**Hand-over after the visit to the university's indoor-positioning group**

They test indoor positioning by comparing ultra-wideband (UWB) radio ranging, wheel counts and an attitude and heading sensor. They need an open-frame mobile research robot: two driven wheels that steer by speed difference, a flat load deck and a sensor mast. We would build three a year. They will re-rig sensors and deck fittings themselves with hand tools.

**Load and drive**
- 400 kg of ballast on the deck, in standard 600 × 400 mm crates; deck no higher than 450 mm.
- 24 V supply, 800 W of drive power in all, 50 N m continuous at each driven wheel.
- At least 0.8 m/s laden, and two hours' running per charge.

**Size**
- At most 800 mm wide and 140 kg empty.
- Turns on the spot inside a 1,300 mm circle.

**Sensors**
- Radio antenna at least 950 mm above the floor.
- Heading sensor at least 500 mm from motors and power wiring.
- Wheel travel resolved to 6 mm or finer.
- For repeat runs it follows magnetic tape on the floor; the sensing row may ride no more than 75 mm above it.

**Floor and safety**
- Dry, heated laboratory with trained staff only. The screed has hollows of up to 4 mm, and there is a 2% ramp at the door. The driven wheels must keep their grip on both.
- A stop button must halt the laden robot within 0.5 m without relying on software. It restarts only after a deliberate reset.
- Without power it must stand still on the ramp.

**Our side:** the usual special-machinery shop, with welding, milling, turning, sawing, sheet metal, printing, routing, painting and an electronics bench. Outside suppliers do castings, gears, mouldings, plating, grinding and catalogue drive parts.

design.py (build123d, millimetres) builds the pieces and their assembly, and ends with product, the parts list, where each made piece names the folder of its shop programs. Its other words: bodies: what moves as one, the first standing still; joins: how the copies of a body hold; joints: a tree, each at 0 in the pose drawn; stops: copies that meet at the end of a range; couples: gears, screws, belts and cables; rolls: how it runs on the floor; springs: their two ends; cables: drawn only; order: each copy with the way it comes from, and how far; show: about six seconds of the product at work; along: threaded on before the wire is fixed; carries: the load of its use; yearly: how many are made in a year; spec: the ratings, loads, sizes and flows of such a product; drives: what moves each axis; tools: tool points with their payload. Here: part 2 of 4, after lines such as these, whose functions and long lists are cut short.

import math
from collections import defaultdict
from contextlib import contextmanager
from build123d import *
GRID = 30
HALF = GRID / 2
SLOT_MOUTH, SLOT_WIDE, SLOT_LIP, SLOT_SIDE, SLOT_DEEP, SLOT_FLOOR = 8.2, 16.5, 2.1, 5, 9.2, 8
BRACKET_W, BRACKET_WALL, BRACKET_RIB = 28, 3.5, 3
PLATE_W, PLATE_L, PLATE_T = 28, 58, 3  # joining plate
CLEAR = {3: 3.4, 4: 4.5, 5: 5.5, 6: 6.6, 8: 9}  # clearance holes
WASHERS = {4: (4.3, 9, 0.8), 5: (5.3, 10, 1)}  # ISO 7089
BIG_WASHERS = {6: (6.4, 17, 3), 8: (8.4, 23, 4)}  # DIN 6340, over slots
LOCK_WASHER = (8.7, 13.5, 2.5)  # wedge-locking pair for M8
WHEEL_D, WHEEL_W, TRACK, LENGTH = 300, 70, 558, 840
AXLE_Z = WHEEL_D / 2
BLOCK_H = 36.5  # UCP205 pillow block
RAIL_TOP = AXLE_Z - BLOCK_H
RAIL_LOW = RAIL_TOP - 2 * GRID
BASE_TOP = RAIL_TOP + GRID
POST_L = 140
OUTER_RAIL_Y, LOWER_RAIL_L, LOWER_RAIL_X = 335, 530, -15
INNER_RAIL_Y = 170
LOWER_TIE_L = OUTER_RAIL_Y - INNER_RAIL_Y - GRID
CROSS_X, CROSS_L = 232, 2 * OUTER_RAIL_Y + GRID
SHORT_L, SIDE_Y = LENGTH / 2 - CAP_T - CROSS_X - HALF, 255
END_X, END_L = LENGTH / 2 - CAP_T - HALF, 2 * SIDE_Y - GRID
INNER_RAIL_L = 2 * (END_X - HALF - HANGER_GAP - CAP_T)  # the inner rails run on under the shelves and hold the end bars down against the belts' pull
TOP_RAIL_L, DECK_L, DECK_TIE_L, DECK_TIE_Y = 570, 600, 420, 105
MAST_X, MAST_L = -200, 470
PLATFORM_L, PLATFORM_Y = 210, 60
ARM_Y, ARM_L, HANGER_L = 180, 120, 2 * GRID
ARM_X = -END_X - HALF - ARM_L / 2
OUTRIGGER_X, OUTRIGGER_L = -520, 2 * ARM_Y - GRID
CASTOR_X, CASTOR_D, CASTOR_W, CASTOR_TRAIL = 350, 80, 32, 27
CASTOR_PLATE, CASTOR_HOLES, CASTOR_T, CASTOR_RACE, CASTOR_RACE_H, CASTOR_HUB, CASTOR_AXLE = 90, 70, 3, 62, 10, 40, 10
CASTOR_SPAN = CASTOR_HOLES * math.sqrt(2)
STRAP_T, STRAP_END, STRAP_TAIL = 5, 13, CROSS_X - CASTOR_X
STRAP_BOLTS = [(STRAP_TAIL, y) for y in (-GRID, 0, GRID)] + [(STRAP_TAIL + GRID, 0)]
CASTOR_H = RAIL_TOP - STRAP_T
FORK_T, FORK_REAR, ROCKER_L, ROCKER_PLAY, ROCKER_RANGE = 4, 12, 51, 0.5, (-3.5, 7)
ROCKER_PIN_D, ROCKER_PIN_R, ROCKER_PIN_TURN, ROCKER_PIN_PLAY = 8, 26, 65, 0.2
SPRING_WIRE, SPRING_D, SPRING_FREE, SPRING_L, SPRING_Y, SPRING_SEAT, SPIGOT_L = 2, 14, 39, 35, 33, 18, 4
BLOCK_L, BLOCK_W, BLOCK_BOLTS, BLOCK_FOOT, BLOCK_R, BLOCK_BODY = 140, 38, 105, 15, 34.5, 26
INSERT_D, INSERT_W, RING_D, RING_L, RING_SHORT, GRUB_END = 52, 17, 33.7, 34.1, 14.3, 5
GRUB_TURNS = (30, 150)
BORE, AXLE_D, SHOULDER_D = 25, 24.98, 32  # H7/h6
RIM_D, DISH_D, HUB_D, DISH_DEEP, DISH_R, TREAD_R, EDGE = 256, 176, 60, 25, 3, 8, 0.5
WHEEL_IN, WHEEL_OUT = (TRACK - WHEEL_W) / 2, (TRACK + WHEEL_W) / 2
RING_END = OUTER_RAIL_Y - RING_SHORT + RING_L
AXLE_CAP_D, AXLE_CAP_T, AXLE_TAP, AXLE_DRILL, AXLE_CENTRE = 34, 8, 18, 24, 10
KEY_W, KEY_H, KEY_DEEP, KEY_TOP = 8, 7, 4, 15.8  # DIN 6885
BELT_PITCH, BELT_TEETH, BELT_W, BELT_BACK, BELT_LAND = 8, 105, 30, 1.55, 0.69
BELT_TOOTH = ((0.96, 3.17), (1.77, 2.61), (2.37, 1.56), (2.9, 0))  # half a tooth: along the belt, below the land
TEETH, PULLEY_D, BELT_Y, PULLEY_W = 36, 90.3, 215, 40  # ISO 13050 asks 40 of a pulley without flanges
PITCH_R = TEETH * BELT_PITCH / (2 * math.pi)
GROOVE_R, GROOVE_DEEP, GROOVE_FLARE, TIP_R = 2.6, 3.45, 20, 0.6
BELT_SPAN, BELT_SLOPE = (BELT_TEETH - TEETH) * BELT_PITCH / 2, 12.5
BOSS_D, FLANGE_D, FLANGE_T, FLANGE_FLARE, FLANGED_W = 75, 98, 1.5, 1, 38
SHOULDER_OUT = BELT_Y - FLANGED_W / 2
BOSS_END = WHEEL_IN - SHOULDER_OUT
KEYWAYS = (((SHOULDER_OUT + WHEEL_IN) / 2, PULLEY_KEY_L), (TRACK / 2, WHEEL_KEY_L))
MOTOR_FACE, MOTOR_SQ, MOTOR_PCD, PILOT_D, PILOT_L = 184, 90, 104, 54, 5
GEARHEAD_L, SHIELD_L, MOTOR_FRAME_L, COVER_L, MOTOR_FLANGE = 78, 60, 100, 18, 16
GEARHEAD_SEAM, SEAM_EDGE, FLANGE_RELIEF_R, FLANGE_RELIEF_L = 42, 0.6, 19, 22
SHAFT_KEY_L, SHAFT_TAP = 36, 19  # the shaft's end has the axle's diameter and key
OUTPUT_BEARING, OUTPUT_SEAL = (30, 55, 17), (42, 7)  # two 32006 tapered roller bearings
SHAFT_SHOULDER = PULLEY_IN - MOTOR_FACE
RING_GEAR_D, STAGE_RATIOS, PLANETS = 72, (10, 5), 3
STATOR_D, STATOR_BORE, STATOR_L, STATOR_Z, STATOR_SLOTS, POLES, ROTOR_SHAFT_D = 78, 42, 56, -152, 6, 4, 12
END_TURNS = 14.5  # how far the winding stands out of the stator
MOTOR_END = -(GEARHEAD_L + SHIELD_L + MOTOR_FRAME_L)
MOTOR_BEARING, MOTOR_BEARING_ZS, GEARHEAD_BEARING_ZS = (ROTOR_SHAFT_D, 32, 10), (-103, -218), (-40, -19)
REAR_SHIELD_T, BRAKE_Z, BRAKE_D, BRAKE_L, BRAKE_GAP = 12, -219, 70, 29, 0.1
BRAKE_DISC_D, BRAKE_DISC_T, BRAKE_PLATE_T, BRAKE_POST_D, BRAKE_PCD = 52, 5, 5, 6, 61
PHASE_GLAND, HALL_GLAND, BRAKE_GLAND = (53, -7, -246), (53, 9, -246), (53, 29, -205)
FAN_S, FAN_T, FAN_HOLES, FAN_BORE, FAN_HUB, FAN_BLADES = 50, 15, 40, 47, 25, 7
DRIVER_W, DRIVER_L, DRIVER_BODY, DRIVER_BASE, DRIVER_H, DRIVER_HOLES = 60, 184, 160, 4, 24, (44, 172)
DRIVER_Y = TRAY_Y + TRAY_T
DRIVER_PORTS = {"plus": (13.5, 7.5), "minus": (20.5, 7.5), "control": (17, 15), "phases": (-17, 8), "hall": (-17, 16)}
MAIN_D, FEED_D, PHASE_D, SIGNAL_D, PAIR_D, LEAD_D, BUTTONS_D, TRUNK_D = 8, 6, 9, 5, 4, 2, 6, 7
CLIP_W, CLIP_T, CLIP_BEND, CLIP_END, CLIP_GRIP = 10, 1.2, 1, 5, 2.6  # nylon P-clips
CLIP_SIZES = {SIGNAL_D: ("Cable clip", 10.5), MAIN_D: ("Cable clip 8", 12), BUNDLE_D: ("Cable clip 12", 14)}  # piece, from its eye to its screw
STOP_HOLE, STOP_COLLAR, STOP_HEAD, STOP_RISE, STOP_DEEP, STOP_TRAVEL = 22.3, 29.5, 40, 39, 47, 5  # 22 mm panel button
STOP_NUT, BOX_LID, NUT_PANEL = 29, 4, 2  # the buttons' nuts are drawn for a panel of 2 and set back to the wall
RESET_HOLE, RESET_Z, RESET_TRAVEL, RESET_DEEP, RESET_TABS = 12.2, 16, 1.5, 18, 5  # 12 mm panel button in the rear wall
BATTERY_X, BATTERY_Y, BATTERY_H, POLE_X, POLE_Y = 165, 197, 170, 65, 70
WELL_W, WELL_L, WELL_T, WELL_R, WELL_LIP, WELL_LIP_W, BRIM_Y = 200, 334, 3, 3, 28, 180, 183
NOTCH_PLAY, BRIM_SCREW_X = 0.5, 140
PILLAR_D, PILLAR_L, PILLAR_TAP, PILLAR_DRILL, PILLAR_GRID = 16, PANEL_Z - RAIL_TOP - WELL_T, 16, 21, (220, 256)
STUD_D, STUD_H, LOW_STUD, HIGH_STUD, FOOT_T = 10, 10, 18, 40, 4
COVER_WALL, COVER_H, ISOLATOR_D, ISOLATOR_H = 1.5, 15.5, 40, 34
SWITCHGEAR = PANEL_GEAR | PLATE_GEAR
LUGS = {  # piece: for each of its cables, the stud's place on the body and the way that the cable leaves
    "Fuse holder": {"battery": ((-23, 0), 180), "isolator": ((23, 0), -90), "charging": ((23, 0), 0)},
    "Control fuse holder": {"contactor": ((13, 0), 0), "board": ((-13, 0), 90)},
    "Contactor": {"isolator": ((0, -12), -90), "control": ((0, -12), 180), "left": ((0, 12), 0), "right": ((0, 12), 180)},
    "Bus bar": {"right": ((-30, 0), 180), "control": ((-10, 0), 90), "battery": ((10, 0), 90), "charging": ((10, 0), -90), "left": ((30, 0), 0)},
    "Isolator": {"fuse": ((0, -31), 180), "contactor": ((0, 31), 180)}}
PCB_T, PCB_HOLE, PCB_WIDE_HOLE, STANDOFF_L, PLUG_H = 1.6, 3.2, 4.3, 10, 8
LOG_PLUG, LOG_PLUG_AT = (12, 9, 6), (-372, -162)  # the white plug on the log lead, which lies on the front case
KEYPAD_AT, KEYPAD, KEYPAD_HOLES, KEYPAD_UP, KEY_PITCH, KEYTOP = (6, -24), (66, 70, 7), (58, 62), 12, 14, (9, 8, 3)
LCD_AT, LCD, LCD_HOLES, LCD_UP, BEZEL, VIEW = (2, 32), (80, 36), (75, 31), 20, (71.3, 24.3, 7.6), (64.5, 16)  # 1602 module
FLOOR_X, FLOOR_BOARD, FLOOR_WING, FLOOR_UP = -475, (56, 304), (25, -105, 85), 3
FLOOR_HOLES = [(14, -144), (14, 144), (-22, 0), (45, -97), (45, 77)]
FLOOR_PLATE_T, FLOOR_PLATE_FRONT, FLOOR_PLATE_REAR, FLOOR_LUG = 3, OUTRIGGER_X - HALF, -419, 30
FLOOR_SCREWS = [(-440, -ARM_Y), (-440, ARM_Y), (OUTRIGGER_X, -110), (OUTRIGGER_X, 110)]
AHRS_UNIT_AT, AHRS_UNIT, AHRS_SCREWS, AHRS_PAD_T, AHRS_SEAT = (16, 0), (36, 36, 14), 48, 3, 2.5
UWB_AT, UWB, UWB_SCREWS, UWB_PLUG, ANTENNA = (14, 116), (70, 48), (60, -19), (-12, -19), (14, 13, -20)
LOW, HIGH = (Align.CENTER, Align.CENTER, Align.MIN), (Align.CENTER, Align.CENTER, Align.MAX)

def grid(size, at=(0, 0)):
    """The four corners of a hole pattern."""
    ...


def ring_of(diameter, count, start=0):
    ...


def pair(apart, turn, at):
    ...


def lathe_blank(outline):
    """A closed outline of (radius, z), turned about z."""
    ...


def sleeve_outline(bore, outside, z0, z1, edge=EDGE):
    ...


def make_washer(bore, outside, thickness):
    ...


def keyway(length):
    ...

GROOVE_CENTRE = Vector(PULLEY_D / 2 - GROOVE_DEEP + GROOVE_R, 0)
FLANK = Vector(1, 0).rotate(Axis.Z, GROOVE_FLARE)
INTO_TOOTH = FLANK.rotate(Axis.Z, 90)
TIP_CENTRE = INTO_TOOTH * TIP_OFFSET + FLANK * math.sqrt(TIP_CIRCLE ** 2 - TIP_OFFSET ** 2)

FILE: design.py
def pulley_grooves():
    root, shoulder, outward = GROOVE_CENTRE + INTO_TOOTH * GROOVE_R, TIP_CENTRE - INTO_TOOTH * TIP_R, TIP_CENTRE.normalized()
    tip, outside = TIP_CENTRE + outward * TIP_R, TIP_CENTRE + outward * GROOVE_DEEP
    with BuildSketch() as groove:
        with BuildLine():
            ThreePointArc(root, (GROOVE_CENTRE.X - GROOVE_R, 0), (root.X, -root.Y))
            flank = [Line(root, shoulder), TangentArc(shoulder, tip, tangent=FLANK), Polyline(tip, outside, (outside.X, 0))]
            mirror(flank, about=Plane.XZ)
        make_face()
    with BuildSketch() as grooves:
        with PolarLocations(0, TEETH):
            add(groove.sketch)
    return grooves.sketch


def make_motor_pulley():
    with BuildPart() as pulley:
        add(lathe_blank(sleeve_outline(BORE, PULLEY_D, 0, PULLEY_W)))
        extrude(pulley_grooves(), amount=PULLEY_W, dir=(0, 0, 1), mode=Mode.SUBTRACT)
        add(keyway(2 * PULLEY_W), mode=Mode.SUBTRACT)
    return pulley.part


def make_wheel_pulley():
    flange = [(BOSS_D / 2, FLANGE_FLARE), (PULLEY_D / 2, FLANGE_FLARE), (FLANGE_D / 2, 0)]
    flange += [(r, z + FLANGE_T) for r, z in reversed(flange)]
    with BuildPart() as pulley:
        add(lathe_blank(sleeve_outline(BORE + 4, PULLEY_D, FLANGE_FLARE, FLANGED_W - FLANGE_FLARE)))
        extrude(pulley_grooves(), amount=FLANGED_W, dir=(0, 0, 1), mode=Mode.SUBTRACT)
        add(lathe_blank(sleeve_outline(BORE, BOSS_D, 0, BOSS_END)))
        add(lathe_blank(flange))
        add(lathe_blank([(r, FLANGED_W - z) for r, z in reversed(flange)]))
        add(keyway(2 * BOSS_END), mode=Mode.SUBTRACT)
    return pulley.part


def make_block_housing():
    with BuildPart() as housing:
        with BuildSketch():
            RectangleRounded(BLOCK_L, BLOCK_W, 0.3 * BLOCK_W)
        extrude(amount=BLOCK_FOOT)
        fillet(housing.edges().group_by(Axis.Z)[-1], 2)
        with BuildSketch(Plane.XZ):
            with Locations((0, BLOCK_H)):
                Circle(BLOCK_R)
            Polygon((-1.12 * BLOCK_R, BLOCK_FOOT / 2), (1.12 * BLOCK_R, BLOCK_FOOT / 2), (BLOCK_R, BLOCK_H), (-BLOCK_R, BLOCK_H), align=None)
        extrude(amount=BLOCK_BODY / 2, both=True)
        with Locations(Pos(0, 0, BLOCK_H) * Rot(0, 40, 0)):  # grease nipple
            Cylinder(3.5, BLOCK_R + 3, align=LOW)
            Cylinder(2.2, BLOCK_R + 7, align=LOW)
        with Locations((0, 0, BLOCK_H)):
            Sphere(INSERT_D / 2 + 0.05, mode=Mode.SUBTRACT)  # the insert aligns itself in this seat
        Box(1.7 * BLOCK_R, BLOCK_W - 14, 0.6 * BLOCK_FOOT, mode=Mode.SUBTRACT)
        with BuildSketch():
            with GridLocations(BLOCK_BOLTS, 0, 2, 1):
                SlotOverall(18, 13)
        extrude(amount=BLOCK_FOOT, mode=Mode.SUBTRACT)
    return housing.part


def make_block_outer_ring():
    with BuildPart() as ring:
        Sphere(INSERT_D / 2)
        Cylinder(INSERT_D, INSERT_W, mode=Mode.INTERSECT)
        Hole(RING_D / 2 + 0.05)
        with Locations((0, 0, -INSERT_W / 2), (0, 0, INSERT_W / 2)):
            Cylinder(INSERT_D / 2 - 3.5, 2.4, mode=Mode.SUBTRACT)  # seals
    return ring.part


GRUBS = [Rot(0, 0, turn) * Pos(0, 0, RING_L - RING_SHORT - GRUB_END) * Rot(0, 90, 0) for turn in GRUB_TURNS]


def make_block_inner_ring():
    with BuildPart() as ring:
        add(lathe_blank(sleeve_outline(BORE, RING_D, -RING_SHORT, RING_L - RING_SHORT)))
        with Locations(*GRUBS):
            Cylinder(6 / 2, RING_D, align=LOW, mode=Mode.SUBTRACT)
    return ring.part


def make_castor_plate():
    crown = CASTOR_T + CASTOR_RACE_H + FORK_T
    with BuildPart() as plate:
        with BuildSketch():
            RectangleRounded(CASTOR_PLATE, CASTOR_PLATE, 8)
            with GridLocations(CASTOR_HOLES, CASTOR_HOLES, 2, 2):
                Circle(CLEAR[8] / 2, mode=Mode.SUBTRACT)
        extrude(amount=-CASTOR_T)
        with Locations((0, 0, -CASTOR_T)):  # upper ball race
            Cone(0.42 * CASTOR_RACE, 0.55 * CASTOR_RACE, 0.45 * CASTOR_RACE_H, align=HIGH)
        Cone(0.38 * CASTOR_RACE, 0.48 * CASTOR_RACE, CASTOR_T + 1, align=HIGH, mode=Mode.SUBTRACT)  # the race is pressed into the plate
        with Locations((0, 0, -1)):  # king pin, riveted under the fork
            Cylinder(6, crown - 0.8, align=HIGH)
            Cylinder(11, CASTOR_T, align=HIGH)
        with Locations((0, 0, -crown - 0.2)):
            Cone(6, 9, 3, align=HIGH)
    return plate.part


CASTOR_AXLE_AT = (CASTOR_TRAIL, 0, CASTOR_D / 2 - CASTOR_H)
ROCKER_AT = (CASTOR_TRAIL - ROCKER_L, 0, CASTOR_AXLE_AT[2])
ROCKER_W = CASTOR_HUB + 2 * FORK_T
FORK_W, CROWN_TOP = ROCKER_W + 2 * (ROCKER_PLAY + FORK_T), -CASTOR_T - CASTOR_RACE_H
SPRING_TOP = CROWN_TOP - FORK_T
SPRING_FEET = [(CASTOR_TRAIL, side * SPRING_Y, SPRING_TOP - SPRING_L) for side in (-1, 1)]


def castor_bolt(at, grip):
    """A bolt along y with its head and its nut."""
    with BuildPart() as bolt:
        with Locations(Location(at, (90, 0, 0))):
            Cylinder(CASTOR_AXLE / 2, grip + 1.6 * CASTOR_AXLE)
        for side in (-1, 1):
            with BuildSketch(Plane((at[0], side * grip / 2, at[2]), (1, 0, 0), (0, side, 0))):
                RegularPolygon(0.8 * CASTOR_AXLE, 6, major_radius=False)
            extrude(amount=0.65 * CASTOR_AXLE)
    return bolt.part


def make_castor_fork():
    pivot, boss = ROCKER_AT[::2], 1.2 * CASTOR_AXLE
    short = math.degrees(ROCKER_PIN_PLAY / 2 / ROCKER_PIN_R)
    with BuildLine() as travel:
        CenterArc(pivot, ROCKER_PIN_R, ROCKER_PIN_TURN + ROCKER_RANGE[0] + short, ROCKER_RANGE[1] - ROCKER_RANGE[0] - 2 * short)
    with BuildPart() as fork:
        with BuildSketch(Plane.YZ):  # bent sheet: a crown and two legs
            with Locations((0, CROWN_TOP - CASTOR_H)):
                RectangleRounded(FORK_W, 2 * CASTOR_H, 2 * FORK_T)
                RectangleRounded(FORK_W - 2 * FORK_T, 2 * CASTOR_H - 2 * FORK_T, FORK_T, mode=Mode.SUBTRACT)
        extrude(amount=CASTOR_D, both=True)
        with BuildSketch(Plane.XZ):
            with Locations(pivot):
                Circle(boss)
            Polygon((-CASTOR_RACE / 2, CROWN_TOP), (pivot[0] - boss, pivot[1]), (pivot[0] + boss, pivot[1]), (FORK_REAR, SPRING_TOP - FORK_T), (FORK_REAR, CROWN_TOP), align=None)
            SlotArc(travel.edge(), ROCKER_PIN_D + ROCKER_PIN_PLAY, mode=Mode.SUBTRACT)  # its ends stop the rocker
        extrude(amount=CASTOR_D, both=True, mode=Mode.INTERSECT)
        with BuildSketch(Plane.XY.offset(CROWN_TOP)):  # the crown runs on to the two spring seats
            with Locations((CASTOR_TRAIL / 2, 0)):
                Rectangle(CASTOR_TRAIL, CASTOR_HUB)
            with Locations((CASTOR_TRAIL, 0)):
                SlotCenterToCenter(2 * SPRING_Y, SPRING_SEAT, rotation=90)
        extrude(amount=-FORK_T)
        with Locations(*[(x, y, SPRING_TOP) for x, y, _ in SPRING_FEET]):
            Cylinder(SPRING_D / 2 - SPRING_WIRE - 0.5, SPIGOT_L, align=HIGH)
        with Locations((0, 0, CROWN_TOP)):  # lower ball race
            Cone(CASTOR_RACE / 2, 0.46 * CASTOR_RACE, CASTOR_RACE_H / 2, align=LOW)
            Cylinder(6.1, 3 * CASTOR_RACE_H, mode=Mode.SUBTRACT)
        add(castor_bolt(ROCKER_AT, FORK_W))
    return fork.part


def make_castor_rocker():
    pivot, axle, seat = ROCKER_AT[::2], CASTOR_AXLE_AT[::2], SPRING_FEET[0][2]
    pin = pair(2 * ROCKER_PIN_R, ROCKER_PIN_TURN, pivot)[0]
    with BuildPart() as rocker:
        with BuildSketch(Plane.XZ):
            with Locations(pivot, axle, pin):
                Circle(CASTOR_AXLE)
            Polygon((pivot[0], pivot[1] - CASTOR_AXLE), (axle[0], axle[1] - CASTOR_AXLE), (axle[0] + SPRING_SEAT / 2, axle[1]), (axle[0] + SPRING_SEAT / 2, seat),
                    (axle[0] - SPRING_SEAT / 2, seat), (pin[0], pin[1] + CASTOR_AXLE / 2), (pivot[0] - CASTOR_AXLE / 2, pivot[1]), align=None)
        extrude(amount=ROCKER_W / 2, both=True)
        with BuildSketch(Plane.XY.offset(seat)):  # spring seats
            with Locations((CASTOR_TRAIL, 0)):
                SlotCenterToCenter(2 * SPRING_Y, SPRING_SEAT, rotation=90)
        extrude(amount=-FORK_T)
        with Locations(Location((pin[0], 0, pin[1]), (90, 0, 0))):
            Cylinder(ROCKER_PIN_D / 2, FORK_W + 2)
        Box(2 * CASTOR_D, CASTOR_HUB, 2 * CASTOR_H, mode=Mode.SUBTRACT)  # room for the wheel
        with Locations(*SPRING_FEET):
            Cylinder(SPRING_D / 2 - SPRING_WIRE - 0.5, SPIGOT_L, align=LOW)
        with Locations(Location(ROCKER_AT, (90, 0, 0))):  # the pivot's sleeve joins the two arms
            Cylinder(0.75 * CASTOR_AXLE, ROCKER_W)
            Cylinder(CASTOR_AXLE / 2 + 0.1, ROCKER_W, mode=Mode.SUBTRACT)
        add(castor_bolt(CASTOR_AXLE_AT, ROCKER_W))
    return rocker.part


def make_castor_spring():
    return make_washer(SPRING_D - 2 * SPRING_WIRE, SPRING_D, SPRING_L)


def make_castor_wheel():
    with BuildPart() as wheel:
        Cylinder(CASTOR_D / 2, CASTOR_W)
        fillet(wheel.edges().filter_by(GeomType.CIRCLE), 5)
        with Locations((0, 0, -CASTOR_W / 2), (0, 0, CASTOR_W / 2)):
            Cylinder(0.35 * CASTOR_D, CASTOR_W / 2, mode=Mode.SUBTRACT)
        Cylinder(11, CASTOR_HUB - 0.4)
        Hole(CASTOR_AXLE / 2 + 0.1)
    return wheel.part


def belt_point(along, out):
    """The point so far along the loop, clockwise from the top of the wheel's pulley, and so far outside the pitch line."""
    lap = BELT_SPAN + math.pi * PITCH_R
    back, along = divmod(along % (2 * lap), lap)
    turn = max(along - BELT_SPAN, 0) / PITCH_R
    x, y = min(along, BELT_SPAN) + (PITCH_R + out) * math.sin(turn), (PITCH_R + out) * math.cos(turn)
    return (BELT_SPAN - x, -y) if back else (x, y)


def make_belt():
    tooth = [(-u, deep) for u, deep in reversed(BELT_TOOTH)] + list(BELT_TOOTH)
    inside = [belt_point((k + 0.5) * BELT_PITCH + u, -BELT_LAND - deep) for k in range(BELT_TEETH) for u, deep in tooth]
    with BuildPart() as belt:
        with BuildSketch():
            with Locations((BELT_SPAN / 2, 0)):
                SlotCenterToCenter(BELT_SPAN, 2 * (PITCH_R + BELT_BACK))
            add(Face(Wire.make_polygon(inside[::-1])), mode=Mode.SUBTRACT)
        extrude(amount=BELT_W / 2, both=True)
    return belt.part


# ---------------------------------------------------------------- bought: gearmotor, its face on z = 0

def motor_block(size, corner, z, length, cut=chamfer):
    with BuildPart() as block:
        with Locations((0, 0, z)):
            Box(size, size, length, align=HIGH)
        cut(block.edges().filter_by(Axis.Z), corner)
    return block.part


def make_gearhead_case():
    with BuildPart() as case:
        for corner, z, length, end in ((5, 0, GEARHEAD_SEAM, 0), (15, -GEARHEAD_SEAM, GEARHEAD_L - GEARHEAD_SEAM, -1)):  # bearing housing and ring gear, with a seam between
            with BuildPart() as half:
                add(motor_block(MOTOR_SQ, corner, z, length))
                chamfer(half.edges().group_by(Axis.Z)[end], SEAM_EDGE)
        with Locations(*[(x, y, -MOTOR_FLANGE) for x, y in grid((MOTOR_SQ, MOTOR_SQ))]):  # reliefs behind the flange
            Cylinder(FLANGE_RELIEF_R, FLANGE_RELIEF_L, align=HIGH, mode=Mode.SUBTRACT)
        Cylinder(PILOT_D / 2, PILOT_L, align=LOW)
        chamfer(case.edges().group_by(Axis.Z)[-1], 1)
        with Locations((0, 0, GEARHEAD_BEARING_ZS[0])):
            Cylinder(RING_GEAR_D / 2, GEARHEAD_L, align=HIGH, mode=Mode.SUBTRACT)
        with Locations((0, 0, GEARHEAD_BEARING_ZS[1] + OUTPUT_BEARING[2])):
            Cylinder(OUTPUT_BEARING[1] / 2, GEARHEAD_L, align=HIGH, mode=Mode.SUBTRACT)
        with Locations((0, 0, PILOT_L)):
            Hole(OUTPUT_SEAL[0] / 2)
        with PolarLocations(MOTOR_PCD / 2, 4, 45):
            Cylinder(8 / 2, MOTOR_FLANGE, align=HIGH, mode=Mode.SUBTRACT)
    return case.part


def make_gearhead_seal():
    return make_washer(OUTPUT_BEARING[0] - 1, *OUTPUT_SEAL)


def planet_stage(ratio, z, width, plate):
    """A carrier with its planets, drawn at their pitch circles."""
    sun = RING_GEAR_D / (ratio - 1)
    planet = (RING_GEAR_D - sun) / 2
    with BuildPart() as stage:
        with Locations((0, 0, z)):
            with PolarLocations((sun + planet) / 2, PLANETS):
                Cylinder(planet / 2 - 0.1, width, align=LOW)
                Cylinder(4, width + 1, align=LOW)
        with Locations((0, 0, z + width + 1)):
            Cylinder(RING_GEAR_D / 2 - 5, plate, align=LOW)
    return stage.part


def make_gearhead_carrier():
    with BuildPart() as carrier:
        add(planet_stage(STAGE_RATIOS[0], -84, 11, 6))
        with Locations((0, 0, -66)):
            Cylinder(RING_GEAR_D / (STAGE_RATIOS[1] - 1) / 2, 17, align=LOW)  # second sun
    return carrier.part


SHAFT_END = SHAFT_SHOULDER + PULLEY_W - 1
SHAFT_KEY_AT = Plane((BORE / 2 - KEY_DEEP, 0, (SHAFT_SHOULDER + SHAFT_END) / 2), x_dir=(0, 0, 1), z_dir=(1, 0, 0))


def make_gearhead_output():
    with BuildPart() as output:
        add(planet_stage(STAGE_RATIOS[1], -65, 16, 7))
        with Locations((0, 0, SHAFT_SHOULDER)):
            Cylinder(OUTPUT_BEARING[0] / 2 - 0.03, SHAFT_SHOULDER - GEARHEAD_BEARING_ZS[0] + 2, align=HIGH)
            Cylinder(AXLE_D / 2, SHAFT_END - SHAFT_SHOULDER, align=LOW)
        chamfer(output.edges().group_by(Axis.Z)[-1], EDGE)
        with BuildSketch(SHAFT_KEY_AT):
            SlotOverall(SHAFT_KEY_L, KEY_W)
        extrude(amount=KEY_H, mode=Mode.SUBTRACT)
        with Locations((0, 0, SHAFT_END)):
            Hole(8 / 2, SHAFT_TAP)
    return output.part


def make_bearing(bore, outside, width):
    with BuildPart() as bearing:
        add(lathe_blank(sleeve_outline(bore, outside, 0, width, 0.4)))
        with BuildSketch(Plane.XZ):  # shields
            with Locations(*pair(width, 90, ((bore + outside) / 4, width / 2))):
                Rectangle((outside - bore) / 4, 1.2)
        revolve(axis=Axis.Z, mode=Mode.SUBTRACT)
    return bearing.part


def make_motor_shield():
    with BuildPart() as shield:
        add(motor_block(MOTOR_SQ, 15, -GEARHEAD_L, 12))
        add(motor_block(MOTOR_SQ - 3, 15, -GEARHEAD_L - 12, SHIELD_L - 12))
        with Locations((0, 0, MOTOR_BEARING_ZS[0] - 4)):
            Cylinder(STATOR_D / 2, SHIELD_L, align=HIGH, mode=Mode.SUBTRACT)
        with Locations((0, 0, MOTOR_BEARING_ZS[0] + MOTOR_BEARING[2])):
            Cylinder(MOTOR_BEARING[1] / 2, SHIELD_L, align=HIGH, mode=Mode.SUBTRACT)  # 6201 bearing
        Cylinder(RING_GEAR_D / 2, GEARHEAD_L + 8, align=HIGH, mode=Mode.SUBTRACT)  # room for the first stage
        Cylinder(8, -MOTOR_END, align=HIGH, mode=Mode.SUBTRACT)
    return shield.part


def make_motor_frame():
    with BuildPart() as frame:
        add(motor_block(MOTOR_SQ - 3, 20, -GEARHEAD_L - SHIELD_L, MOTOR_FRAME_L, fillet))
        with Locations((PHASE_GLAND[0] - 1, 0, PHASE_GLAND[2] + 14)):  # terminal box and three glands
            Box(22, 34, 44, align=LOW)
        for gland, diameter in ((PHASE_GLAND, 16), (HALL_GLAND, 11)):
            with Locations(gland):
                Cylinder(diameter / 2, 14, align=LOW)
        with Locations(Location(BRAKE_GLAND, (90, 0, 0))):
            Cylinder(11 / 2, 14, align=LOW)
        Cylinder(STATOR_D / 2, -MOTOR_END, align=HIGH, mode=Mode.SUBTRACT)
    return frame.part


def make_motor_cover():
    with BuildPart() as cover:
        add(motor_block(MOTOR_SQ - 3, 20, MOTOR_END, COVER_L, fillet))
        fillet(cover.edges().group_by(Axis.Z)[0], 4)
        with Locations((0, 0, MOTOR_END)):
            Cylinder(STATOR_D / 2 - 2, COVER_L - 4, align=HIGH, mode=Mode.SUBTRACT)  # room for the brake
    return cover.part


def make_motor_rear_shield():
    return make_washer(MOTOR_BEARING[1], STATOR_D, REAR_SHIELD_T)


BRAKE_POSTS, BRAKE_PLATE_Z = ring_of(BRAKE_PCD, 3), BRAKE_Z - BRAKE_DISC_T - 2 * BRAKE_GAP - BRAKE_PLATE_T


def make_brake_magnet():
    """Its springs press the plate on the disc, and its coil draws it off; it is drawn released, and solid."""
    with BuildPart() as magnet:
        with Locations((0, 0, BRAKE_Z - BRAKE_L)):
            add(make_washer(2 * ROTOR_SHAFT_D, BRAKE_D, BRAKE_PLATE_Z - BRAKE_Z + BRAKE_L))
        with Locations(*[(x, y, BRAKE_PLATE_Z) for x, y in BRAKE_POSTS]):
            Cylinder(BRAKE_POST_D / 2, BRAKE_Z - BRAKE_PLATE_Z, align=LOW)
    return magnet.part


def make_brake_plate():
    with BuildPart() as plate:
        add(make_washer(2 * ROTOR_SHAFT_D, BRAKE_D, BRAKE_PLATE_T))
        with Locations(*BRAKE_POSTS):
            Hole(BRAKE_POST_D / 2 + 0.1)
    return plate.part


def brake_hub():
    """The rotor's end: two flats drive the brake's disc."""
    with BuildSketch() as hub:
        Circle(ROTOR_SHAFT_D / 2 - 0.03)
        Rectangle(ROTOR_SHAFT_D, ROTOR_SHAFT_D - 2, mode=Mode.INTERSECT)
    return hub.sketch


def make_brake_disc():
    with BuildPart() as disc:
        Cylinder(BRAKE_DISC_D / 2, BRAKE_DISC_T, align=HIGH)
        extrude(brake_hub(), amount=-BRAKE_DISC_T, mode=Mode.SUBTRACT)
    return disc.part


def stator_slots():
    with BuildSketch() as slots:
        Circle(STATOR_D / 2 - 6)
        Circle(STATOR_BORE / 2 + 2, mode=Mode.SUBTRACT)
        with PolarLocations(STATOR_D / 4, STATOR_SLOTS):
            Rectangle(STATOR_D / 2, 11, mode=Mode.SUBTRACT)
    return slots.sketch


def make_motor_stator():
    with BuildPart() as stator:
        Cylinder(STATOR_D / 2, STATOR_L)
        Hole(STATOR_BORE / 2)
        extrude(stator_slots(), amount=STATOR_L, both=True, mode=Mode.SUBTRACT)
    return stator.part


def make_motor_winding():
    with BuildPart() as winding:
        extrude(stator_slots(), amount=STATOR_L / 2 + 1, both=True)
        with BuildSketch(Plane.XZ):  # end turns
            with Locations(*pair(STATOR_L + END_TURNS + 0.5, 90, ((STATOR_D + STATOR_BORE) / 4 - 2, 0))):
                RectangleRounded(12, END_TURNS - 0.5, 3)
        revolve(axis=Axis.Z)
    return winding.part


def make_motor_rotor():
    nose = -GEARHEAD_L - 8
    with BuildPart() as rotor:
        with Locations((0, 0, nose)):
            Cylinder(ROTOR_SHAFT_D / 2 - 0.03, nose - BRAKE_Z, align=HIGH)
            Cylinder(RING_GEAR_D / (STAGE_RATIOS[0] - 1) / 2, 13, align=LOW)  # first sun
        extrude(Pos(0, 0, BRAKE_Z) * brake_hub(), amount=-BRAKE_DISC_T - 2)
        with Locations((0, 0, STATOR_Z)):
            Cylinder(STATOR_BORE / 2 - 0.6, STATOR_L)
            with PolarLocations(STATOR_BORE / 2, POLES):  # gaps between the magnets
                Box(8, 3, STATOR_L, mode=Mode.SUBTRACT)
        with Locations((0, 0, BRAKE_Z + REAR_SHIELD_T + 3)):
            Cylinder(14, 5, align=LOW)  # magnet ring for the Hall sensors
    return rotor.part


def make_hall_board():
    with BuildPart() as board:
        Cylinder(STATOR_D / 2 - 4, PCB_T, align=LOW)
        Hole(9)
        with PolarLocations(17, 3, angular_range=180):
            Box(2, 4, 10, align=LOW)
    return board.part


# ---------------------------------------------------------------- bought: electrics

def make_driver_sink():
    with BuildPart() as sink:
        Box(DRIVER_W, DRIVER_L, DRIVER_BASE, align=LOW)
        Box(DRIVER_W, DRIVER_BODY, DRIVER_H, align=LOW)
        with Locations((0, 0, DRIVER_BASE)):
            with GridLocations(8, 0, 7, 1):  # air ways between the fins
                Box(5.5, DRIVER_BODY, DRIVER_H - 2 * DRIVER_BASE, align=LOW, mode=Mode.SUBTRACT)
        with Locations(*grid(DRIVER_HOLES)):
            Hole(CLEAR[4] / 2)
    return sink.part


def make_driver_board():
    with BuildPart() as board:
        Box(DRIVER_W, DRIVER_BODY, PCB_T, align=LOW)
        with Locations((0, 45, PCB_T)):
            with GridLocations(19, 0, 3, 1):  # bus capacitors
                Cylinder(8, 25, align=LOW)
        with Locations((0, 5, PCB_T)):
            with GridLocations(17, 22, 3, 2):  # the bridge's six transistors
                Box(10, 15, 4.5, align=LOW)
        with Locations((0, -42, PCB_T)):
            Box(14, 14, 1.6, align=LOW)
        with Locations((0, 5 - DRIVER_BODY / 2, PCB_T)):  # fan plug
            Box(8, 10, 8, align=LOW)
    return board.part


def make_driver_terminals():
    base = DRIVER_Y + DRIVER_H + PCB_T
    with BuildPart() as terminals:
        with Locations((0, DRIVER_BODY / 2 - 7)):
            Box(DRIVER_W - 4, 14, 26, align=LOW)
        with Locations(*[Location((x, DRIVER_BODY / 2, y - base), (90, 0, 0)) for x, y in DRIVER_PORTS.values()]):
            Cylinder(2, 8, mode=Mode.SUBTRACT)
    return terminals.part


def make_fan_frame():
    with BuildPart() as frame:
        with BuildSketch():
            RectangleRounded(FAN_S, FAN_S, 4)
            Circle(FAN_BORE / 2, mode=Mode.SUBTRACT)
            with GridLocations(FAN_HOLES, FAN_HOLES, 2, 2):
                Circle(4.3 / 2, mode=Mode.SUBTRACT)
        extrude(amount=FAN_T)
        Cylinder(FAN_HUB / 2, 2.2, align=LOW)
        with PolarLocations(FAN_BORE / 4 + 0.5, 4, 45):
            Box(FAN_BORE / 2, 3, 2.2, align=LOW)
    return frame.part


def make_fan_rotor():
    with BuildPart() as rotor:
        with Locations((0, 0, 8.5)):
            with PolarLocations(FAN_HUB / 2 + 4, FAN_BLADES):
                Box(11, 12, 1, rotation=(40, 0, 0))
            Cylinder(FAN_HUB / 2, 12)
    return rotor.part


def make_battery():
    with BuildPart() as battery:
        Box(BATTERY_X - 2, BATTERY_Y - 2, BATTERY_H - 20, align=LOW)
        fillet(battery.edges().filter_by(Axis.Z) + battery.edges().group_by(Axis.Z)[0], 4)
        with BuildSketch(Plane.XY.offset(BATTERY_H)):  # lid
            RectangleRounded(BATTERY_X, BATTERY_Y, 5)
        extrude(amount=-20)
    return battery.part


def make_terminal_stud():
    """A stud with its lug and nut."""
    with BuildPart() as stud:
        Cylinder(STUD_D / 2 + 1, STUD_H - 4, align=LOW)
        with BuildSketch(Plane.XY.offset(STUD_H - 4)):
            RegularPolygon(STUD_D / 2, 6, major_radius=False)
        extrude(amount=4)
        Cylinder(3, STUD_H + 2, align=LOW)
    return stud.part


def make_pole_cover():
    with BuildPart() as cover:
        Cylinder(STUD_D / 2 + 3, STUD_H + 4, align=LOW)
        fillet(cover.edges().group_by(Axis.Z)[-1], 1.5)
        Cylinder(STUD_D / 2 + 1, STUD_H + 2, align=LOW, mode=Mode.SUBTRACT)
        Box(MAIN_D + 0.4, STUD_D, MAIN_D + 1, align=(Align.CENTER, Align.MIN, Align.MIN), mode=Mode.SUBTRACT)  # the cable's way
    return cover.part


def panel_unit(piece):
    """A moulded body on a flange with two screw holes."""
    *_, apart, (length, width, height, corner) = SWITCHGEAR[piece]
    with BuildPart() as unit:
        with BuildSketch():
            RectangleRounded(length, width, corner)
        extrude(amount=height)
        chamfer(unit.edges().group_by(Axis.Z)[-1], EDGE)
        with BuildSketch():
            SlotCenterToCenter(apart, 13)
            with GridLocations(apart, 0, 2, 1):
                Circle(CLEAR[4] / 2, mode=Mode.SUBTRACT)
        extrude(amount=FOOT_T)
    return unit.part


def studs_of(piece):
    return sorted({stud for stud, _ in LUGS[piece].values()})


def make_terminal_cover(piece, window=0):
    """It clips on a unit's body, over all its studs, and is open only where a cable leaves."""
    length, width, _, corner = SWITCHGEAR[piece][3]
    with BuildPart() as cover:
        with BuildSketch():
            RectangleRounded(length, width, corner)
        extrude(amount=COVER_H)
        fillet(cover.edges().group_by(Axis.Z)[-1], COVER_WALL)
        with BuildSketch():
            RectangleRounded(length - 2 * COVER_WALL, width - 2 * COVER_WALL, corner - COVER_WALL)
        extrude(amount=COVER_H - COVER_WALL, mode=Mode.SUBTRACT)
        with Locations(*[Location(stud, way) for stud, way in LUGS[piece].values()]):
            Box(length, MAIN_D + 0.4, MAIN_D + 1, align=(Align.MIN, Align.CENTER, Align.MIN), mode=Mode.SUBTRACT)
        if window:
            Hole(window / 2)
    return cover.part


def make_fuse_holder(piece, fuse_length):
    with BuildPart() as holder:
        add(panel_unit(piece))
        Box(fuse_length, 14, LOW_STUD + 8, align=LOW)  # the fuse
    return holder.part


def make_bus_bar():
    return panel_unit("Bus bar")


def make_bus_strip():
    studs = studs_of("Bus bar")
    with BuildPart() as strip:
        Box(studs[-1][0] - studs[0][0], STUD_D, 2, align=LOW)
        with Locations(*studs):
            add(make_terminal_stud())
    return strip.part


def make_isolator():
    with BuildPart() as isolator:
        add(panel_unit("Isolator"))
        Cylinder(ISOLATOR_D / 2, ISOLATOR_H, align=LOW)
        with Locations((0, 0, ISOLATOR_H)):
            Hole(5.05, 10)
    return isolator.part


def make_isolator_knob():
    with BuildPart() as knob:
        Cylinder(18, 6, align=LOW)
        Box(9, 38, 20, align=LOW)
        fillet(knob.edges().group_by(Axis.Z)[-1], 3)
        Cylinder(5, 10, align=HIGH)
    return knob.part


def make_contactor():
    with BuildPart() as contactor:
        add(panel_unit("Contactor"))
        Box(30, 3, HIGH_STUD + 12, align=LOW)  # barrier between the studs
    return contactor.part


def make_converter():
    with BuildPart() as converter:
        add(panel_unit("Converter"))
        with Locations((0, 0, 24)):
            with GridLocations(0, 5, 1, 7):  # fins
                Box(62, 2.5, 10, mode=Mode.SUBTRACT)
    return converter.part


def make_charging_plug():
    with BuildPart() as plug:
        add(panel_unit("Charging plug"))
        with Locations((-8, 0, 42), (8, 0, 42)):
            Box(12, 10, 30, mode=Mode.SUBTRACT)
    return plug.part


def make_stop_body():
    with BuildPart() as body:
        Cylinder(STOP_COLLAR / 2, 11, align=LOW)
        fillet(body.edges().group_by(Axis.Z)[-1], 1.2)
        Cylinder(22 / 2, 13, align=HIGH)
        with Locations((0, 0, 11)):
            Hole(9.15, STOP_TRAVEL + 1)
    return body.part


def make_stop_head():
    with BuildPart() as head:
        with Locations((0, 0, STOP_RISE)):
            Cylinder(STOP_HEAD / 2, 19, align=HIGH)
            fillet(head.edges().group_by(Axis.Z)[-1], 6)
            fillet(head.edges().group_by(Axis.Z)[0], 1.5)
            Cylinder(9, STOP_RISE - 10, align=HIGH)
    return head.part


def make_stop_nut():
    with BuildPart() as nut:
        with BuildSketch(Plane.XY.offset(-NUT_PANEL)):
            Circle(STOP_NUT / 2)
            with PolarLocations(STOP_NUT / 2, 12):
                Circle(0.05 * STOP_NUT, mode=Mode.SUBTRACT)
            Circle(22 / 2, mode=Mode.SUBTRACT)
        extrude(amount=-6)
    return nut.part


def make_stop_contacts():
    with BuildPart() as contacts:
        with Locations((0, 0, -13)):
            Box(STOP_COLLAR, STOP_COLLAR, 6, align=HIGH)
            Box(10, 38, STOP_DEEP - 13, align=HIGH)
        with Locations((0, -19, 8 - STOP_DEEP), (0, 19, 8 - STOP_DEEP)):
            Box(4.5, 12, 4.5, mode=Mode.SUBTRACT)
    return contacts.part


def make_reset_body():
    with BuildPart() as body:
        Cylinder(14 / 2, 1.5, align=LOW)
        Cylinder(12 / 2, 12, align=HIGH)
        Cylinder(5, RESET_DEEP, align=HIGH)
        with Locations(*[(x, 0, -RESET_DEEP) for x in (-RESET_TABS / 2, RESET_TABS / 2)]):  # solder tabs
            Box(0.5, 2.5, 5, align=HIGH)
        with Locations((0, 0, 1.5)):
            Hole(4.6, 3 + RESET_TRAVEL)
    return body.part


def make_reset_button():
    with BuildPart() as button:
        with Locations((0, 0, 1.8)):
            Cylinder(9 / 2, 3, align=HIGH)
    return button.part


def make_reset_nut():
    with BuildPart() as nut:
        with BuildSketch(Plane.XY.offset(-NUT_PANEL)):
            RegularPolygon(14 / 2, 6, major_radius=False)
            Circle(12.08 / 2, mode=Mode.SUBTRACT)
        extrude(amount=-3)
    return nut.part


def make_keypad():
    with BuildPart() as keypad:
        with BuildSketch():
            RectangleRounded(*KEYPAD[:2], 4)
        extrude(amount=KEYPAD[2])
        chamfer(keypad.edges().group_by(Axis.Z)[-1], 1)
        with Locations(*[(x, y, KEYPAD[2]) for x, y in grid(KEYPAD_HOLES)]):
            CounterBoreHole(PCB_HOLE / 2, 3.2, KEYPAD[2] - 2)
    return keypad.part


def make_keytop():
    with BuildPart() as key:
        Box(*KEYTOP, align=LOW)
        fillet(key.edges().filter_by(Axis.Z), 1.5)
        chamfer(key.edges().group_by(Axis.Z)[-1], 0.6)
    return key.part


def make_display_board():
    with BuildPart() as board:
        Box(*LCD, PCB_T, align=LOW)
        with Locations(*grid(LCD_HOLES)):
            Hole(PCB_HOLE / 2)
    return board.part


def make_display_bezel():
    with BuildPart() as bezel:
        Box(*BEZEL, align=LOW)
        Box(*VIEW, BEZEL[2], align=LOW, mode=Mode.SUBTRACT)
    return bezel.part


def make_display_screen():
    with BuildPart() as screen:
        Box(*VIEW, BEZEL[2] - 0.5, align=LOW)
    return screen.part

def make_log_plug():
    with BuildPart() as plug:
        Box(*LOG_PLUG, align=LOW)
        chamfer(plug.edges().filter_by(Axis.X).group_by(Axis.Z)[-1], 1)
        with Locations((-LOG_PLUG[0] / 2, 0, LOG_PLUG[2] / 2)):
            with GridLocations(0, 2.5, 1, 3):
                Box(LOG_PLUG[0], 1.6, 1.6, mode=Mode.SUBTRACT)
    return plug.part


def make_ahrs():
    with BuildPart() as ahrs:
        Box(*AHRS_UNIT, align=LOW)
        chamfer(ahrs.edges().group_by(Axis.Z)[-1], 2)
        Box(AHRS_UNIT[0], AHRS_SCREWS + 8, 2, align=LOW)
        with Locations(*pair(AHRS_SCREWS, 90, (0, 0))):
            Hole(PCB_HOLE / 2)
    return ahrs.part


def make_uwb_module():
    with BuildPart() as module:
        with BuildSketch():
            RectangleRounded(*UWB, 2)
            with Locations((ANTENNA[2], UWB[1] / 2)):
                Rectangle(ANTENNA[0], 2 * ANTENNA[1])
            with Locations(*pair(UWB_SCREWS[0], 0, (0, UWB_SCREWS[1]))):
                Circle(PCB_HOLE / 2, mode=Mode.SUBTRACT)
        extrude(amount=PCB_T)
        with Locations(UWB_PLUG):
            Box(18, 4.5, PCB_T + PLUG_H, align=LOW)
    return module.part


def make_uwb_antenna():
    with BuildPart() as antenna:
        Box(ANTENNA[0] - 3, 2 * ANTENNA[1] - 4, 2.5, align=LOW)
    return antenna.part


def make_uwb_shield():
    with BuildPart() as shield:
        Box(16, 14, 2.5, align=LOW)
        chamfer(shield.edges().group_by(Axis.Z)[-1], 0.4)
    return shield.part


# ---------------------------------------------------------------- layout: each copy's place, its body and its step of the order

X, Y, Z = Vector(1, 0, 0), Vector(0, 1, 0), Vector(0, 0, 1)
WORLD, HALF_TURN, FLIP = Location(), Rot(0, 0, 180), Rot(180, 0, 0)
PLACES, BODIES, STEPS = defaultdict(list), defaultdict(list, chassis=[]), [[]]
BARS, JOINS, JOINTS, STOPS, SPRINGS, COUPLES, DRIVES, CABLES = ([] for _ in range(8))
MIDDLE = [(0, 0)]
CORNERS = [(i, j) for i in (-1, 1) for j in (-1, 1)]


def xyz(vector):
    return [round(v, 4) + 0 for v in vector]


def frame_at(origin, z=Z, x=X):
    return Location(Plane(origin, x_dir=x, z_dir=z))


def point(frame, *local):
    return (frame * Pos(*local)).position


def axis(frame, local=Z):
    return point(frame, local) - frame.position


def place(piece, frame, body="chassis"):
    PLACES[piece].append(frame)
    BODIES[body].append(f"{piece}-{len(PLACES[piece])}")
    return BODIES[body][-1]


def step(copies, *moves):
    """Copies that come in together; the moves lead from their place outward."""
    if len(moves) > 1:
        return {"put": copies, "path": [xyz(move) for move in moves]}
    return {"put": copies, "from": xyz(moves[0].normalized()), "travel": round(moves[0].length)}


def put(copies, *moves):
    STEPS[-1].append(step(copies, *moves))
    return copies


def fit(piece, frame, spots=MIDDLE, z=0, body="chassis", below=False, travel=30):
    """Copies at spots of a frame, put in along its z."""
    frames = [frame * Pos(x, y, z) * (FLIP if below else WORLD) for x, y in spots]
    return put([place(piece, f, body) for f in frames], axis(frames[0]) * travel)


@contextmanager
def group(name, *moves):
    STEPS.append([])
    yield
    steps = STEPS.pop()
    STEPS[-1] += [{"group": name, "steps": steps}, step(["@" + name], *moves)]


def hinge(name, on, frame, local=Z, **more):
    JOINTS.append({"name": name, "type": "hinge", "on": on, "moves": name, "at": xyz(frame.position), "axis": xyz(axis(frame, local)), **more})


BAR_SIZES = {  # piece: length, cells
    "Lower rail": (LOWER_RAIL_L, 2), "Inner rail": (INNER_RAIL_L, 2), "Top rail": (TOP_RAIL_L, 2), "Post": (POST_L, 2), "Platform bar": (PLATFORM_L, 2),
    "Lower tie": (LOWER_TIE_L, 1), "Cross member": (CROSS_L, 1), "Short bar": (SHORT_L, 1), "Castor bar": (SHORT_L, 1), "End bar": (END_L, 1),
    "Deck bar": (DECK_L, 1), "Mast bar": (DECK_L, 1), "Deck tie": (DECK_TIE_L, 1), "Mast": (MAST_L, 1), "Hanger": (HANGER_L, 1), "Outrigger arm": (ARM_L, 1), "Outrigger bar": (OUTRIGGER_L, 1)}


def bar(piece, centre, along, wide, move, caps=()):
    """A bar is got ready on the bench, with its nuts, its caps and the brackets that it brings along."""
    length, cells = BAR_SIZES[piece]
    plane, nuts = Plane(centre, x_dir=wide, z_dir=along), []
    name = place(piece, Location(plane))
    with group(name.lower(), move):
        put([name], Z * 40)
        put(nuts, along * length)
        for end in caps:
            cap, = fit("End cap" if cells == 1 else "Wide end cap", Location(plane), z=end * length / 2, below=end < 0, travel=15)
            JOINS.append([cap, name, "press"])
        BARS.append((plane, length, cells, nuts, STEPS[-1]))
    return name


def slot_nut(spot, nut="Hammer nut M6"):
    """Loads a nut into the slot under a spot on a bar's face, and gives that bar's bench steps."""
    for plane, length, cells, nuts, steps in BARS:
        u, v, w = (round(c, 2) for c in plane.to_local_coords(Vector(spot)))
        on_wide, on_narrow = abs(v) == HALF and abs(u) == (cells - 1) * HALF, abs(u) == cells * HALF and v == 0
        if abs(w) < length / 2 and (on_wide or on_narrow):
            out = (plane.y_dir * v if on_wide else plane.x_dir * u).normalized()
            nuts.append(place(nut, frame_at(Vector(spot) - out * SLOT_LIP, out, plane.z_dir)))
            return steps
    raise ValueError(f"no slot at {spot}")


def slot_screws(frame, spots, grip, screw="Cap screw M6x10", nut="Hammer nut M6", travel=20):
    """Screws through a piece that lies on bars, at the frame's z = 0."""
    for x, y in spots:
        slot_nut(point(frame, x, y, 0), nut)
    fit(screw, frame, spots, grip, travel=travel)


def bracket(corner, first, second, *way_out, late=False):
    """A corner bracket with its legs along two directions. The bar under the first leg brings it along, unless it comes late; the second screw follows."""
    legs = frame_at(corner, second, first), frame_at(corner, first, second)
    bench, _ = (slot_nut(point(leg, HALF, 0, 0)) for leg in legs)
    screws = [place("Cap screw M6x10", leg * Pos(HALF, 0, BRACKET_WALL)) for leg in legs]
    steps = STEPS[-1] if late else bench
    steps += [step([place("Corner bracket", legs[0])], first * 60 if late else second * 20), step(screws[:1], second * 20)]
    put(screws[1:], first * 32, *way_out)


def joining_plate(centre, along, out=Z):
    frame = frame_at(centre, out, along)
    fit("Joining plate", frame)
    slot_screws(frame, pair(GRID, 0, (0, 0)), PLATE_T)


def core_screw(frame):
    """An M8 through one bar, whose face is the frame's z = 0, into the core of the bar that butts against it."""
    fit("Large washer M8", frame, travel=10)
    fit("Cap screw M8x50", frame, z=BIG_WASHERS[8][2], travel=52)


def cable_clip(steps, frame, size, screw):
    """A P-clip with its screw on the frame's z axis and its eye toward -x; gives the middle of its eye."""
    clip, eye = CLIP_SIZES[size]
    for piece, x, z in ((clip, -eye, 0), ("Washer M4", 0, CLIP_GRIP), (screw, 0, CLIP_GRIP + WASHERS[4][2])):
        steps.append(step([place(piece, frame * Pos(x, 0, z))], axis(frame) * 20))
    return point(frame, -eye, 0, size / 2 + CLIP_T)


def bar_clip(spot, out, eye, size=SIGNAL_D):
    """A P-clip that its bar brings along."""
    return cable_clip(slot_nut(spot, "Hammer nut M4"), frame_at(spot, out, -eye), size, "Button screw M4x10")


def board_on_posts(piece, frame, spots, length, post, screw):
    """A board on standoffs or spacers, over tapped holes in what lies under the frame's z = 0."""
    fit(post, frame, spots)
    fit(piece, frame, z=length)
    fit(screw, frame, spots, length + PCB_T)
    return frame * Pos(0, 0, length + PCB_T)


def posts_on_board(frame, spots, length, thickness=PCB_T, screw="Pan screw M3x6"):
    """Female standoffs on a board whose upper face is the frame's z = 0."""
    fit(f"Standoff M3x{length}", frame, spots)
    fit(screw, frame, spots, -thickness, below=True)
    return frame * Pos(0, 0, length)


def lay_lower_frame():
    for j in (-1, 1):
        bar("Inner rail", (0, j * INNER_RAIL_Y, RAIL_LOW + GRID), X, Z, Z * 80, (-1, 1))
        bar("Lower rail", (LOWER_RAIL_X, j * OUTER_RAIL_Y, RAIL_LOW + GRID), X, Z, Z * 80, (-1, 1))
        for x, inward in ((LOWER_RAIL_X - LOWER_RAIL_L / 2 + HALF, 1), (CROSS_X, -1)):
            bar("Lower tie", (x, j * (INNER_RAIL_Y + OUTER_RAIL_Y) / 2, RAIL_LOW + HALF), Y, X, X * -inward * 60)
            bracket((x + inward * HALF, j * (INNER_RAIL_Y + HALF), RAIL_LOW + HALF), X * inward, Y * j, Z * 80)
            bracket((x + inward * HALF, j * (OUTER_RAIL_Y - HALF), RAIL_LOW + HALF), X * inward, Y * -j, Z * 80)
    level = RAIL_TOP + HALF
    for i in (-1, 1):
        bar("Cross member", (i * CROSS_X, 0, level), Y, X, Z * 60, (-1, 1))
        for y in (-OUTER_RAIL_Y, -INNER_RAIL_Y, INNER_RAIL_Y, OUTER_RAIL_Y):
            bracket((i * (CROSS_X - HALF), y, RAIL_TOP), Z, X * -i)
        for j in (-1, 1):
            bar("Castor bar", (i * (CROSS_X + HALF + SHORT_L / 2), j * SIDE_Y, level), X * i, Y, X * i * 60, (1,))
            core_screw(frame_at((i * (CROSS_X - HALF), j * SIDE_Y, level), X * -i, Y))
            for side in (-1, 1):
                bracket((i * (CROSS_X + HALF), j * SIDE_Y + side * HALF, level), X * i, Y * side)
        bar("End bar", (i * END_X, 0, level), Y, X, X * i * 80)
        for j in (-1, 1):
            bracket((i * (END_X - HALF), j * (SIDE_Y - HALF), level), Y * -j, X * -i, Z * 60)
            joining_plate((i * END_X, j * (SIDE_Y - HALF), BASE_TOP), Y)
            bracket((i * (END_X - HALF), j * INNER_RAIL_Y, RAIL_TOP), Z, X * -i, Z * 60, late=True)
        bracket((i * (CROSS_X + HALF), i * INNER_RAIL_Y, RAIL_TOP), Z, X * i, Z * 60, late=True)  # beside its belt the cross member is held from both sides


def lay_castors():
    for n, (i, j) in enumerate(CORNERS, 1):
        seat = Pos(i * CASTOR_X, j * SIDE_Y, RAIL_TOP)
        strap, top = seat * Rot(0, 0, 90 - 90 * i) * FLIP, seat * Pos(0, 0, -STRAP_T)
        hub = top * Pos(CASTOR_AXLE_AT) * Rot(90, 0, 0)
        swivel, rocker, wheel = f"castor {n}", f"castor rocker {n}", f"castor wheel {n}"
        fit("Castor strap", strap, travel=15)
        for x, y in STRAP_BOLTS:
            slot_nut(point(strap, x, y, 0), "Slide nut M8")
        put([place("Hexagon screw M8x12", strap * Pos(x, y, STRAP_T)) for x, y in STRAP_BOLTS], Z * -14, X * i * 80)
        meeting = [place("Castor rocker", top, rocker), place("Castor fork", top, swivel)]
        springs = [place("Castor spring", top * Pos(foot), swivel) for foot in SPRING_FEET]
        put([place("Castor plate", top * Rot(0, 0, 45)), *meeting, *springs, place("Castor wheel", hub, wheel)], Z * -30)
        slot_screws(seat * FLIP, pair(CASTOR_SPAN, 0, (0, 0)), STRAP_T + CASTOR_T, "Cap screw M8x16", "Slide nut M8", 17)
        hinge(swivel, "chassis", top)
        hinge(rocker, swivel, top * Pos(ROCKER_AT), -Y, range=list(ROCKER_RANGE))  # it drops to its lower stop only over a hollow
        hinge(wheel, rocker, hub)
        STOPS.extend({"joint": rocker, "at": end, "between": meeting} for end in ROCKER_RANGE)
        SPRINGS.extend({"copy": spring, "from": [rocker, xyz(point(top, x, y, z))], "to": [swivel, xyz(point(top, x, y, SPRING_TOP))]} for spring, (x, y, z) in zip(springs, SPRING_FEET))


def lay_outrigger():
    for j in (-1, 1):
        bar("Hanger", (-END_X, j * ARM_Y, RAIL_TOP - HANGER_L / 2), Z, X, X * -60)
        bracket((-END_X, j * (ARM_Y - HALF), RAIL_TOP), Y * -j, -Z)
        bar("Outrigger arm", (ARM_X, j * ARM_Y, RAIL_LOW + HALF), X, Y, X * -60, (-1,))
        joining_plate((-END_X - HALF, j * (ARM_Y - HALF), RAIL_LOW + HALF), X, Y * -j)
    bar("Outrigger bar", (OUTRIGGER_X, 0, RAIL_LOW + HALF), Y, X, X * -60)
    for j in (-1, 1):
        joining_plate((OUTRIGGER_X, j * (ARM_Y - HALF), RAIL_LOW + GRID), Y)
    with group("floor sensor", Z * -40):
        fit("Floor plate", WORLD, z=RAIL_LOW - FLOOR_PLATE_T)
        face = board_on_posts("Floor sensor board", Pos(FLOOR_X, 0, RAIL_LOW), FLOOR_HOLES, FLOOR_UP, "Spacer", "Pan screw M3x8")
    slot_screws(Pos(0, 0, RAIL_LOW) * FLIP, [(x, -y) for x, y in FLOOR_SCREWS], FLOOR_PLATE_T)
    return face


def lay_battery_tray():
    with group("battery tray", Z * 100):
        fit("Battery tray", WORLD, z=RAIL_LOW)
        fit("Pillar", WORLD, grid(PILLAR_GRID), RAIL_TOP + WELL_T)
        fit("Cap screw M6x16", WORLD, grid(PILLAR_GRID), RAIL_TOP, below=True)
    slot_screws(Pos(0, 0, RAIL_TOP), grid((2 * BRIM_SCREW_X, 2 * INNER_RAIL_Y)), WELL_T)


def pillow_block(end, wheel, y, outward, body):
    """The ring's long end points away from the wheel."""
    ring = wheel * Pos(0, 0, y) * Rot(0, 90 - 90 * outward, 0)
    parts = [place("Block housing", end * Pos(0, -y, RAIL_TOP) * Rot(0, 0, 90 + 90 * outward)), place("Block outer ring", ring), place("Block inner ring", ring, body)]
    put(parts, axis(ring) * 50)
    for grub in GRUBS:
        put([place("Set screw M6x5", ring * grub * Pos(0, 0, AXLE_D / 2 + 5), body)], axis(ring * grub) * 4.6, axis(ring) * 20)


def lay_wheel_set(side, end):
    """The left one as it lies; the right one is the same, turned about z."""
    body, hub = f"{side} wheel", end * frame_at((0, 0, AXLE_Z), -Y)
    belt = hub * Rot(0, 0, 180 - BELT_SLOPE)
    wheel = hub * Rot(0, 0, (90 - BELT_SLOPE + 180 / TEETH) % (360 / TEETH))  # its grooves meet the belt's teeth
    with group(f"{side} wheel set", Z * 260):
        fit("Axle", wheel, body=body)
        for z, length in KEYWAYS:
            fit(f"Key 8x7x{length}", wheel * frame_at((BORE / 2 - KEY_DEEP, 0, z), X, Z), body=body)
        pulley, = fit("Wheel pulley", wheel, z=SHOULDER_OUT, body=body, travel=170)
        band = place("Belt", belt * Pos(0, 0, BELT_Y))
        STEPS[-1].append({"put": [band], "in_place": "wound"})
        _, tread = put([place(piece, wheel * Pos(0, 0, TRACK / 2), body) for piece in ("Wheel centre", "Tread")], axis(hub) * 130)
        fit("Axle spacer", wheel, z=WHEEL_OUT, body=body, travel=50)
        pillow_block(end, wheel, OUTER_RAIL_Y, 1, body)
        fit("Axle cap", wheel, z=RING_END, body=body)
        fit("Countersunk screw M8x20", wheel, z=RING_END + AXLE_CAP_T, body=body)
        pillow_block(end, wheel, INNER_RAIL_Y, -1, body)
    bolts = [spot for y in (INNER_RAIL_Y, OUTER_RAIL_Y) for spot in pair(BLOCK_BOLTS, 0, (0, -y))]
    fit("Large washer M8", end, bolts, RAIL_TOP + BLOCK_FOOT, travel=10)
    grip = BLOCK_FOOT + BIG_WASHERS[8][2]
    fit("Lock washer M8", end, bolts, RAIL_TOP + grip, travel=10)
    slot_screws(end * Pos(0, 0, RAIL_TOP), bolts, grip + LOCK_WASHER[2], "Cap screw M8x30", "Slide nut M8", 35)
    hinge(body, "chassis", hub * Pos(0, 0, TRACK / 2), Z if side == "left" else -Z)
    return pulley, band, tread
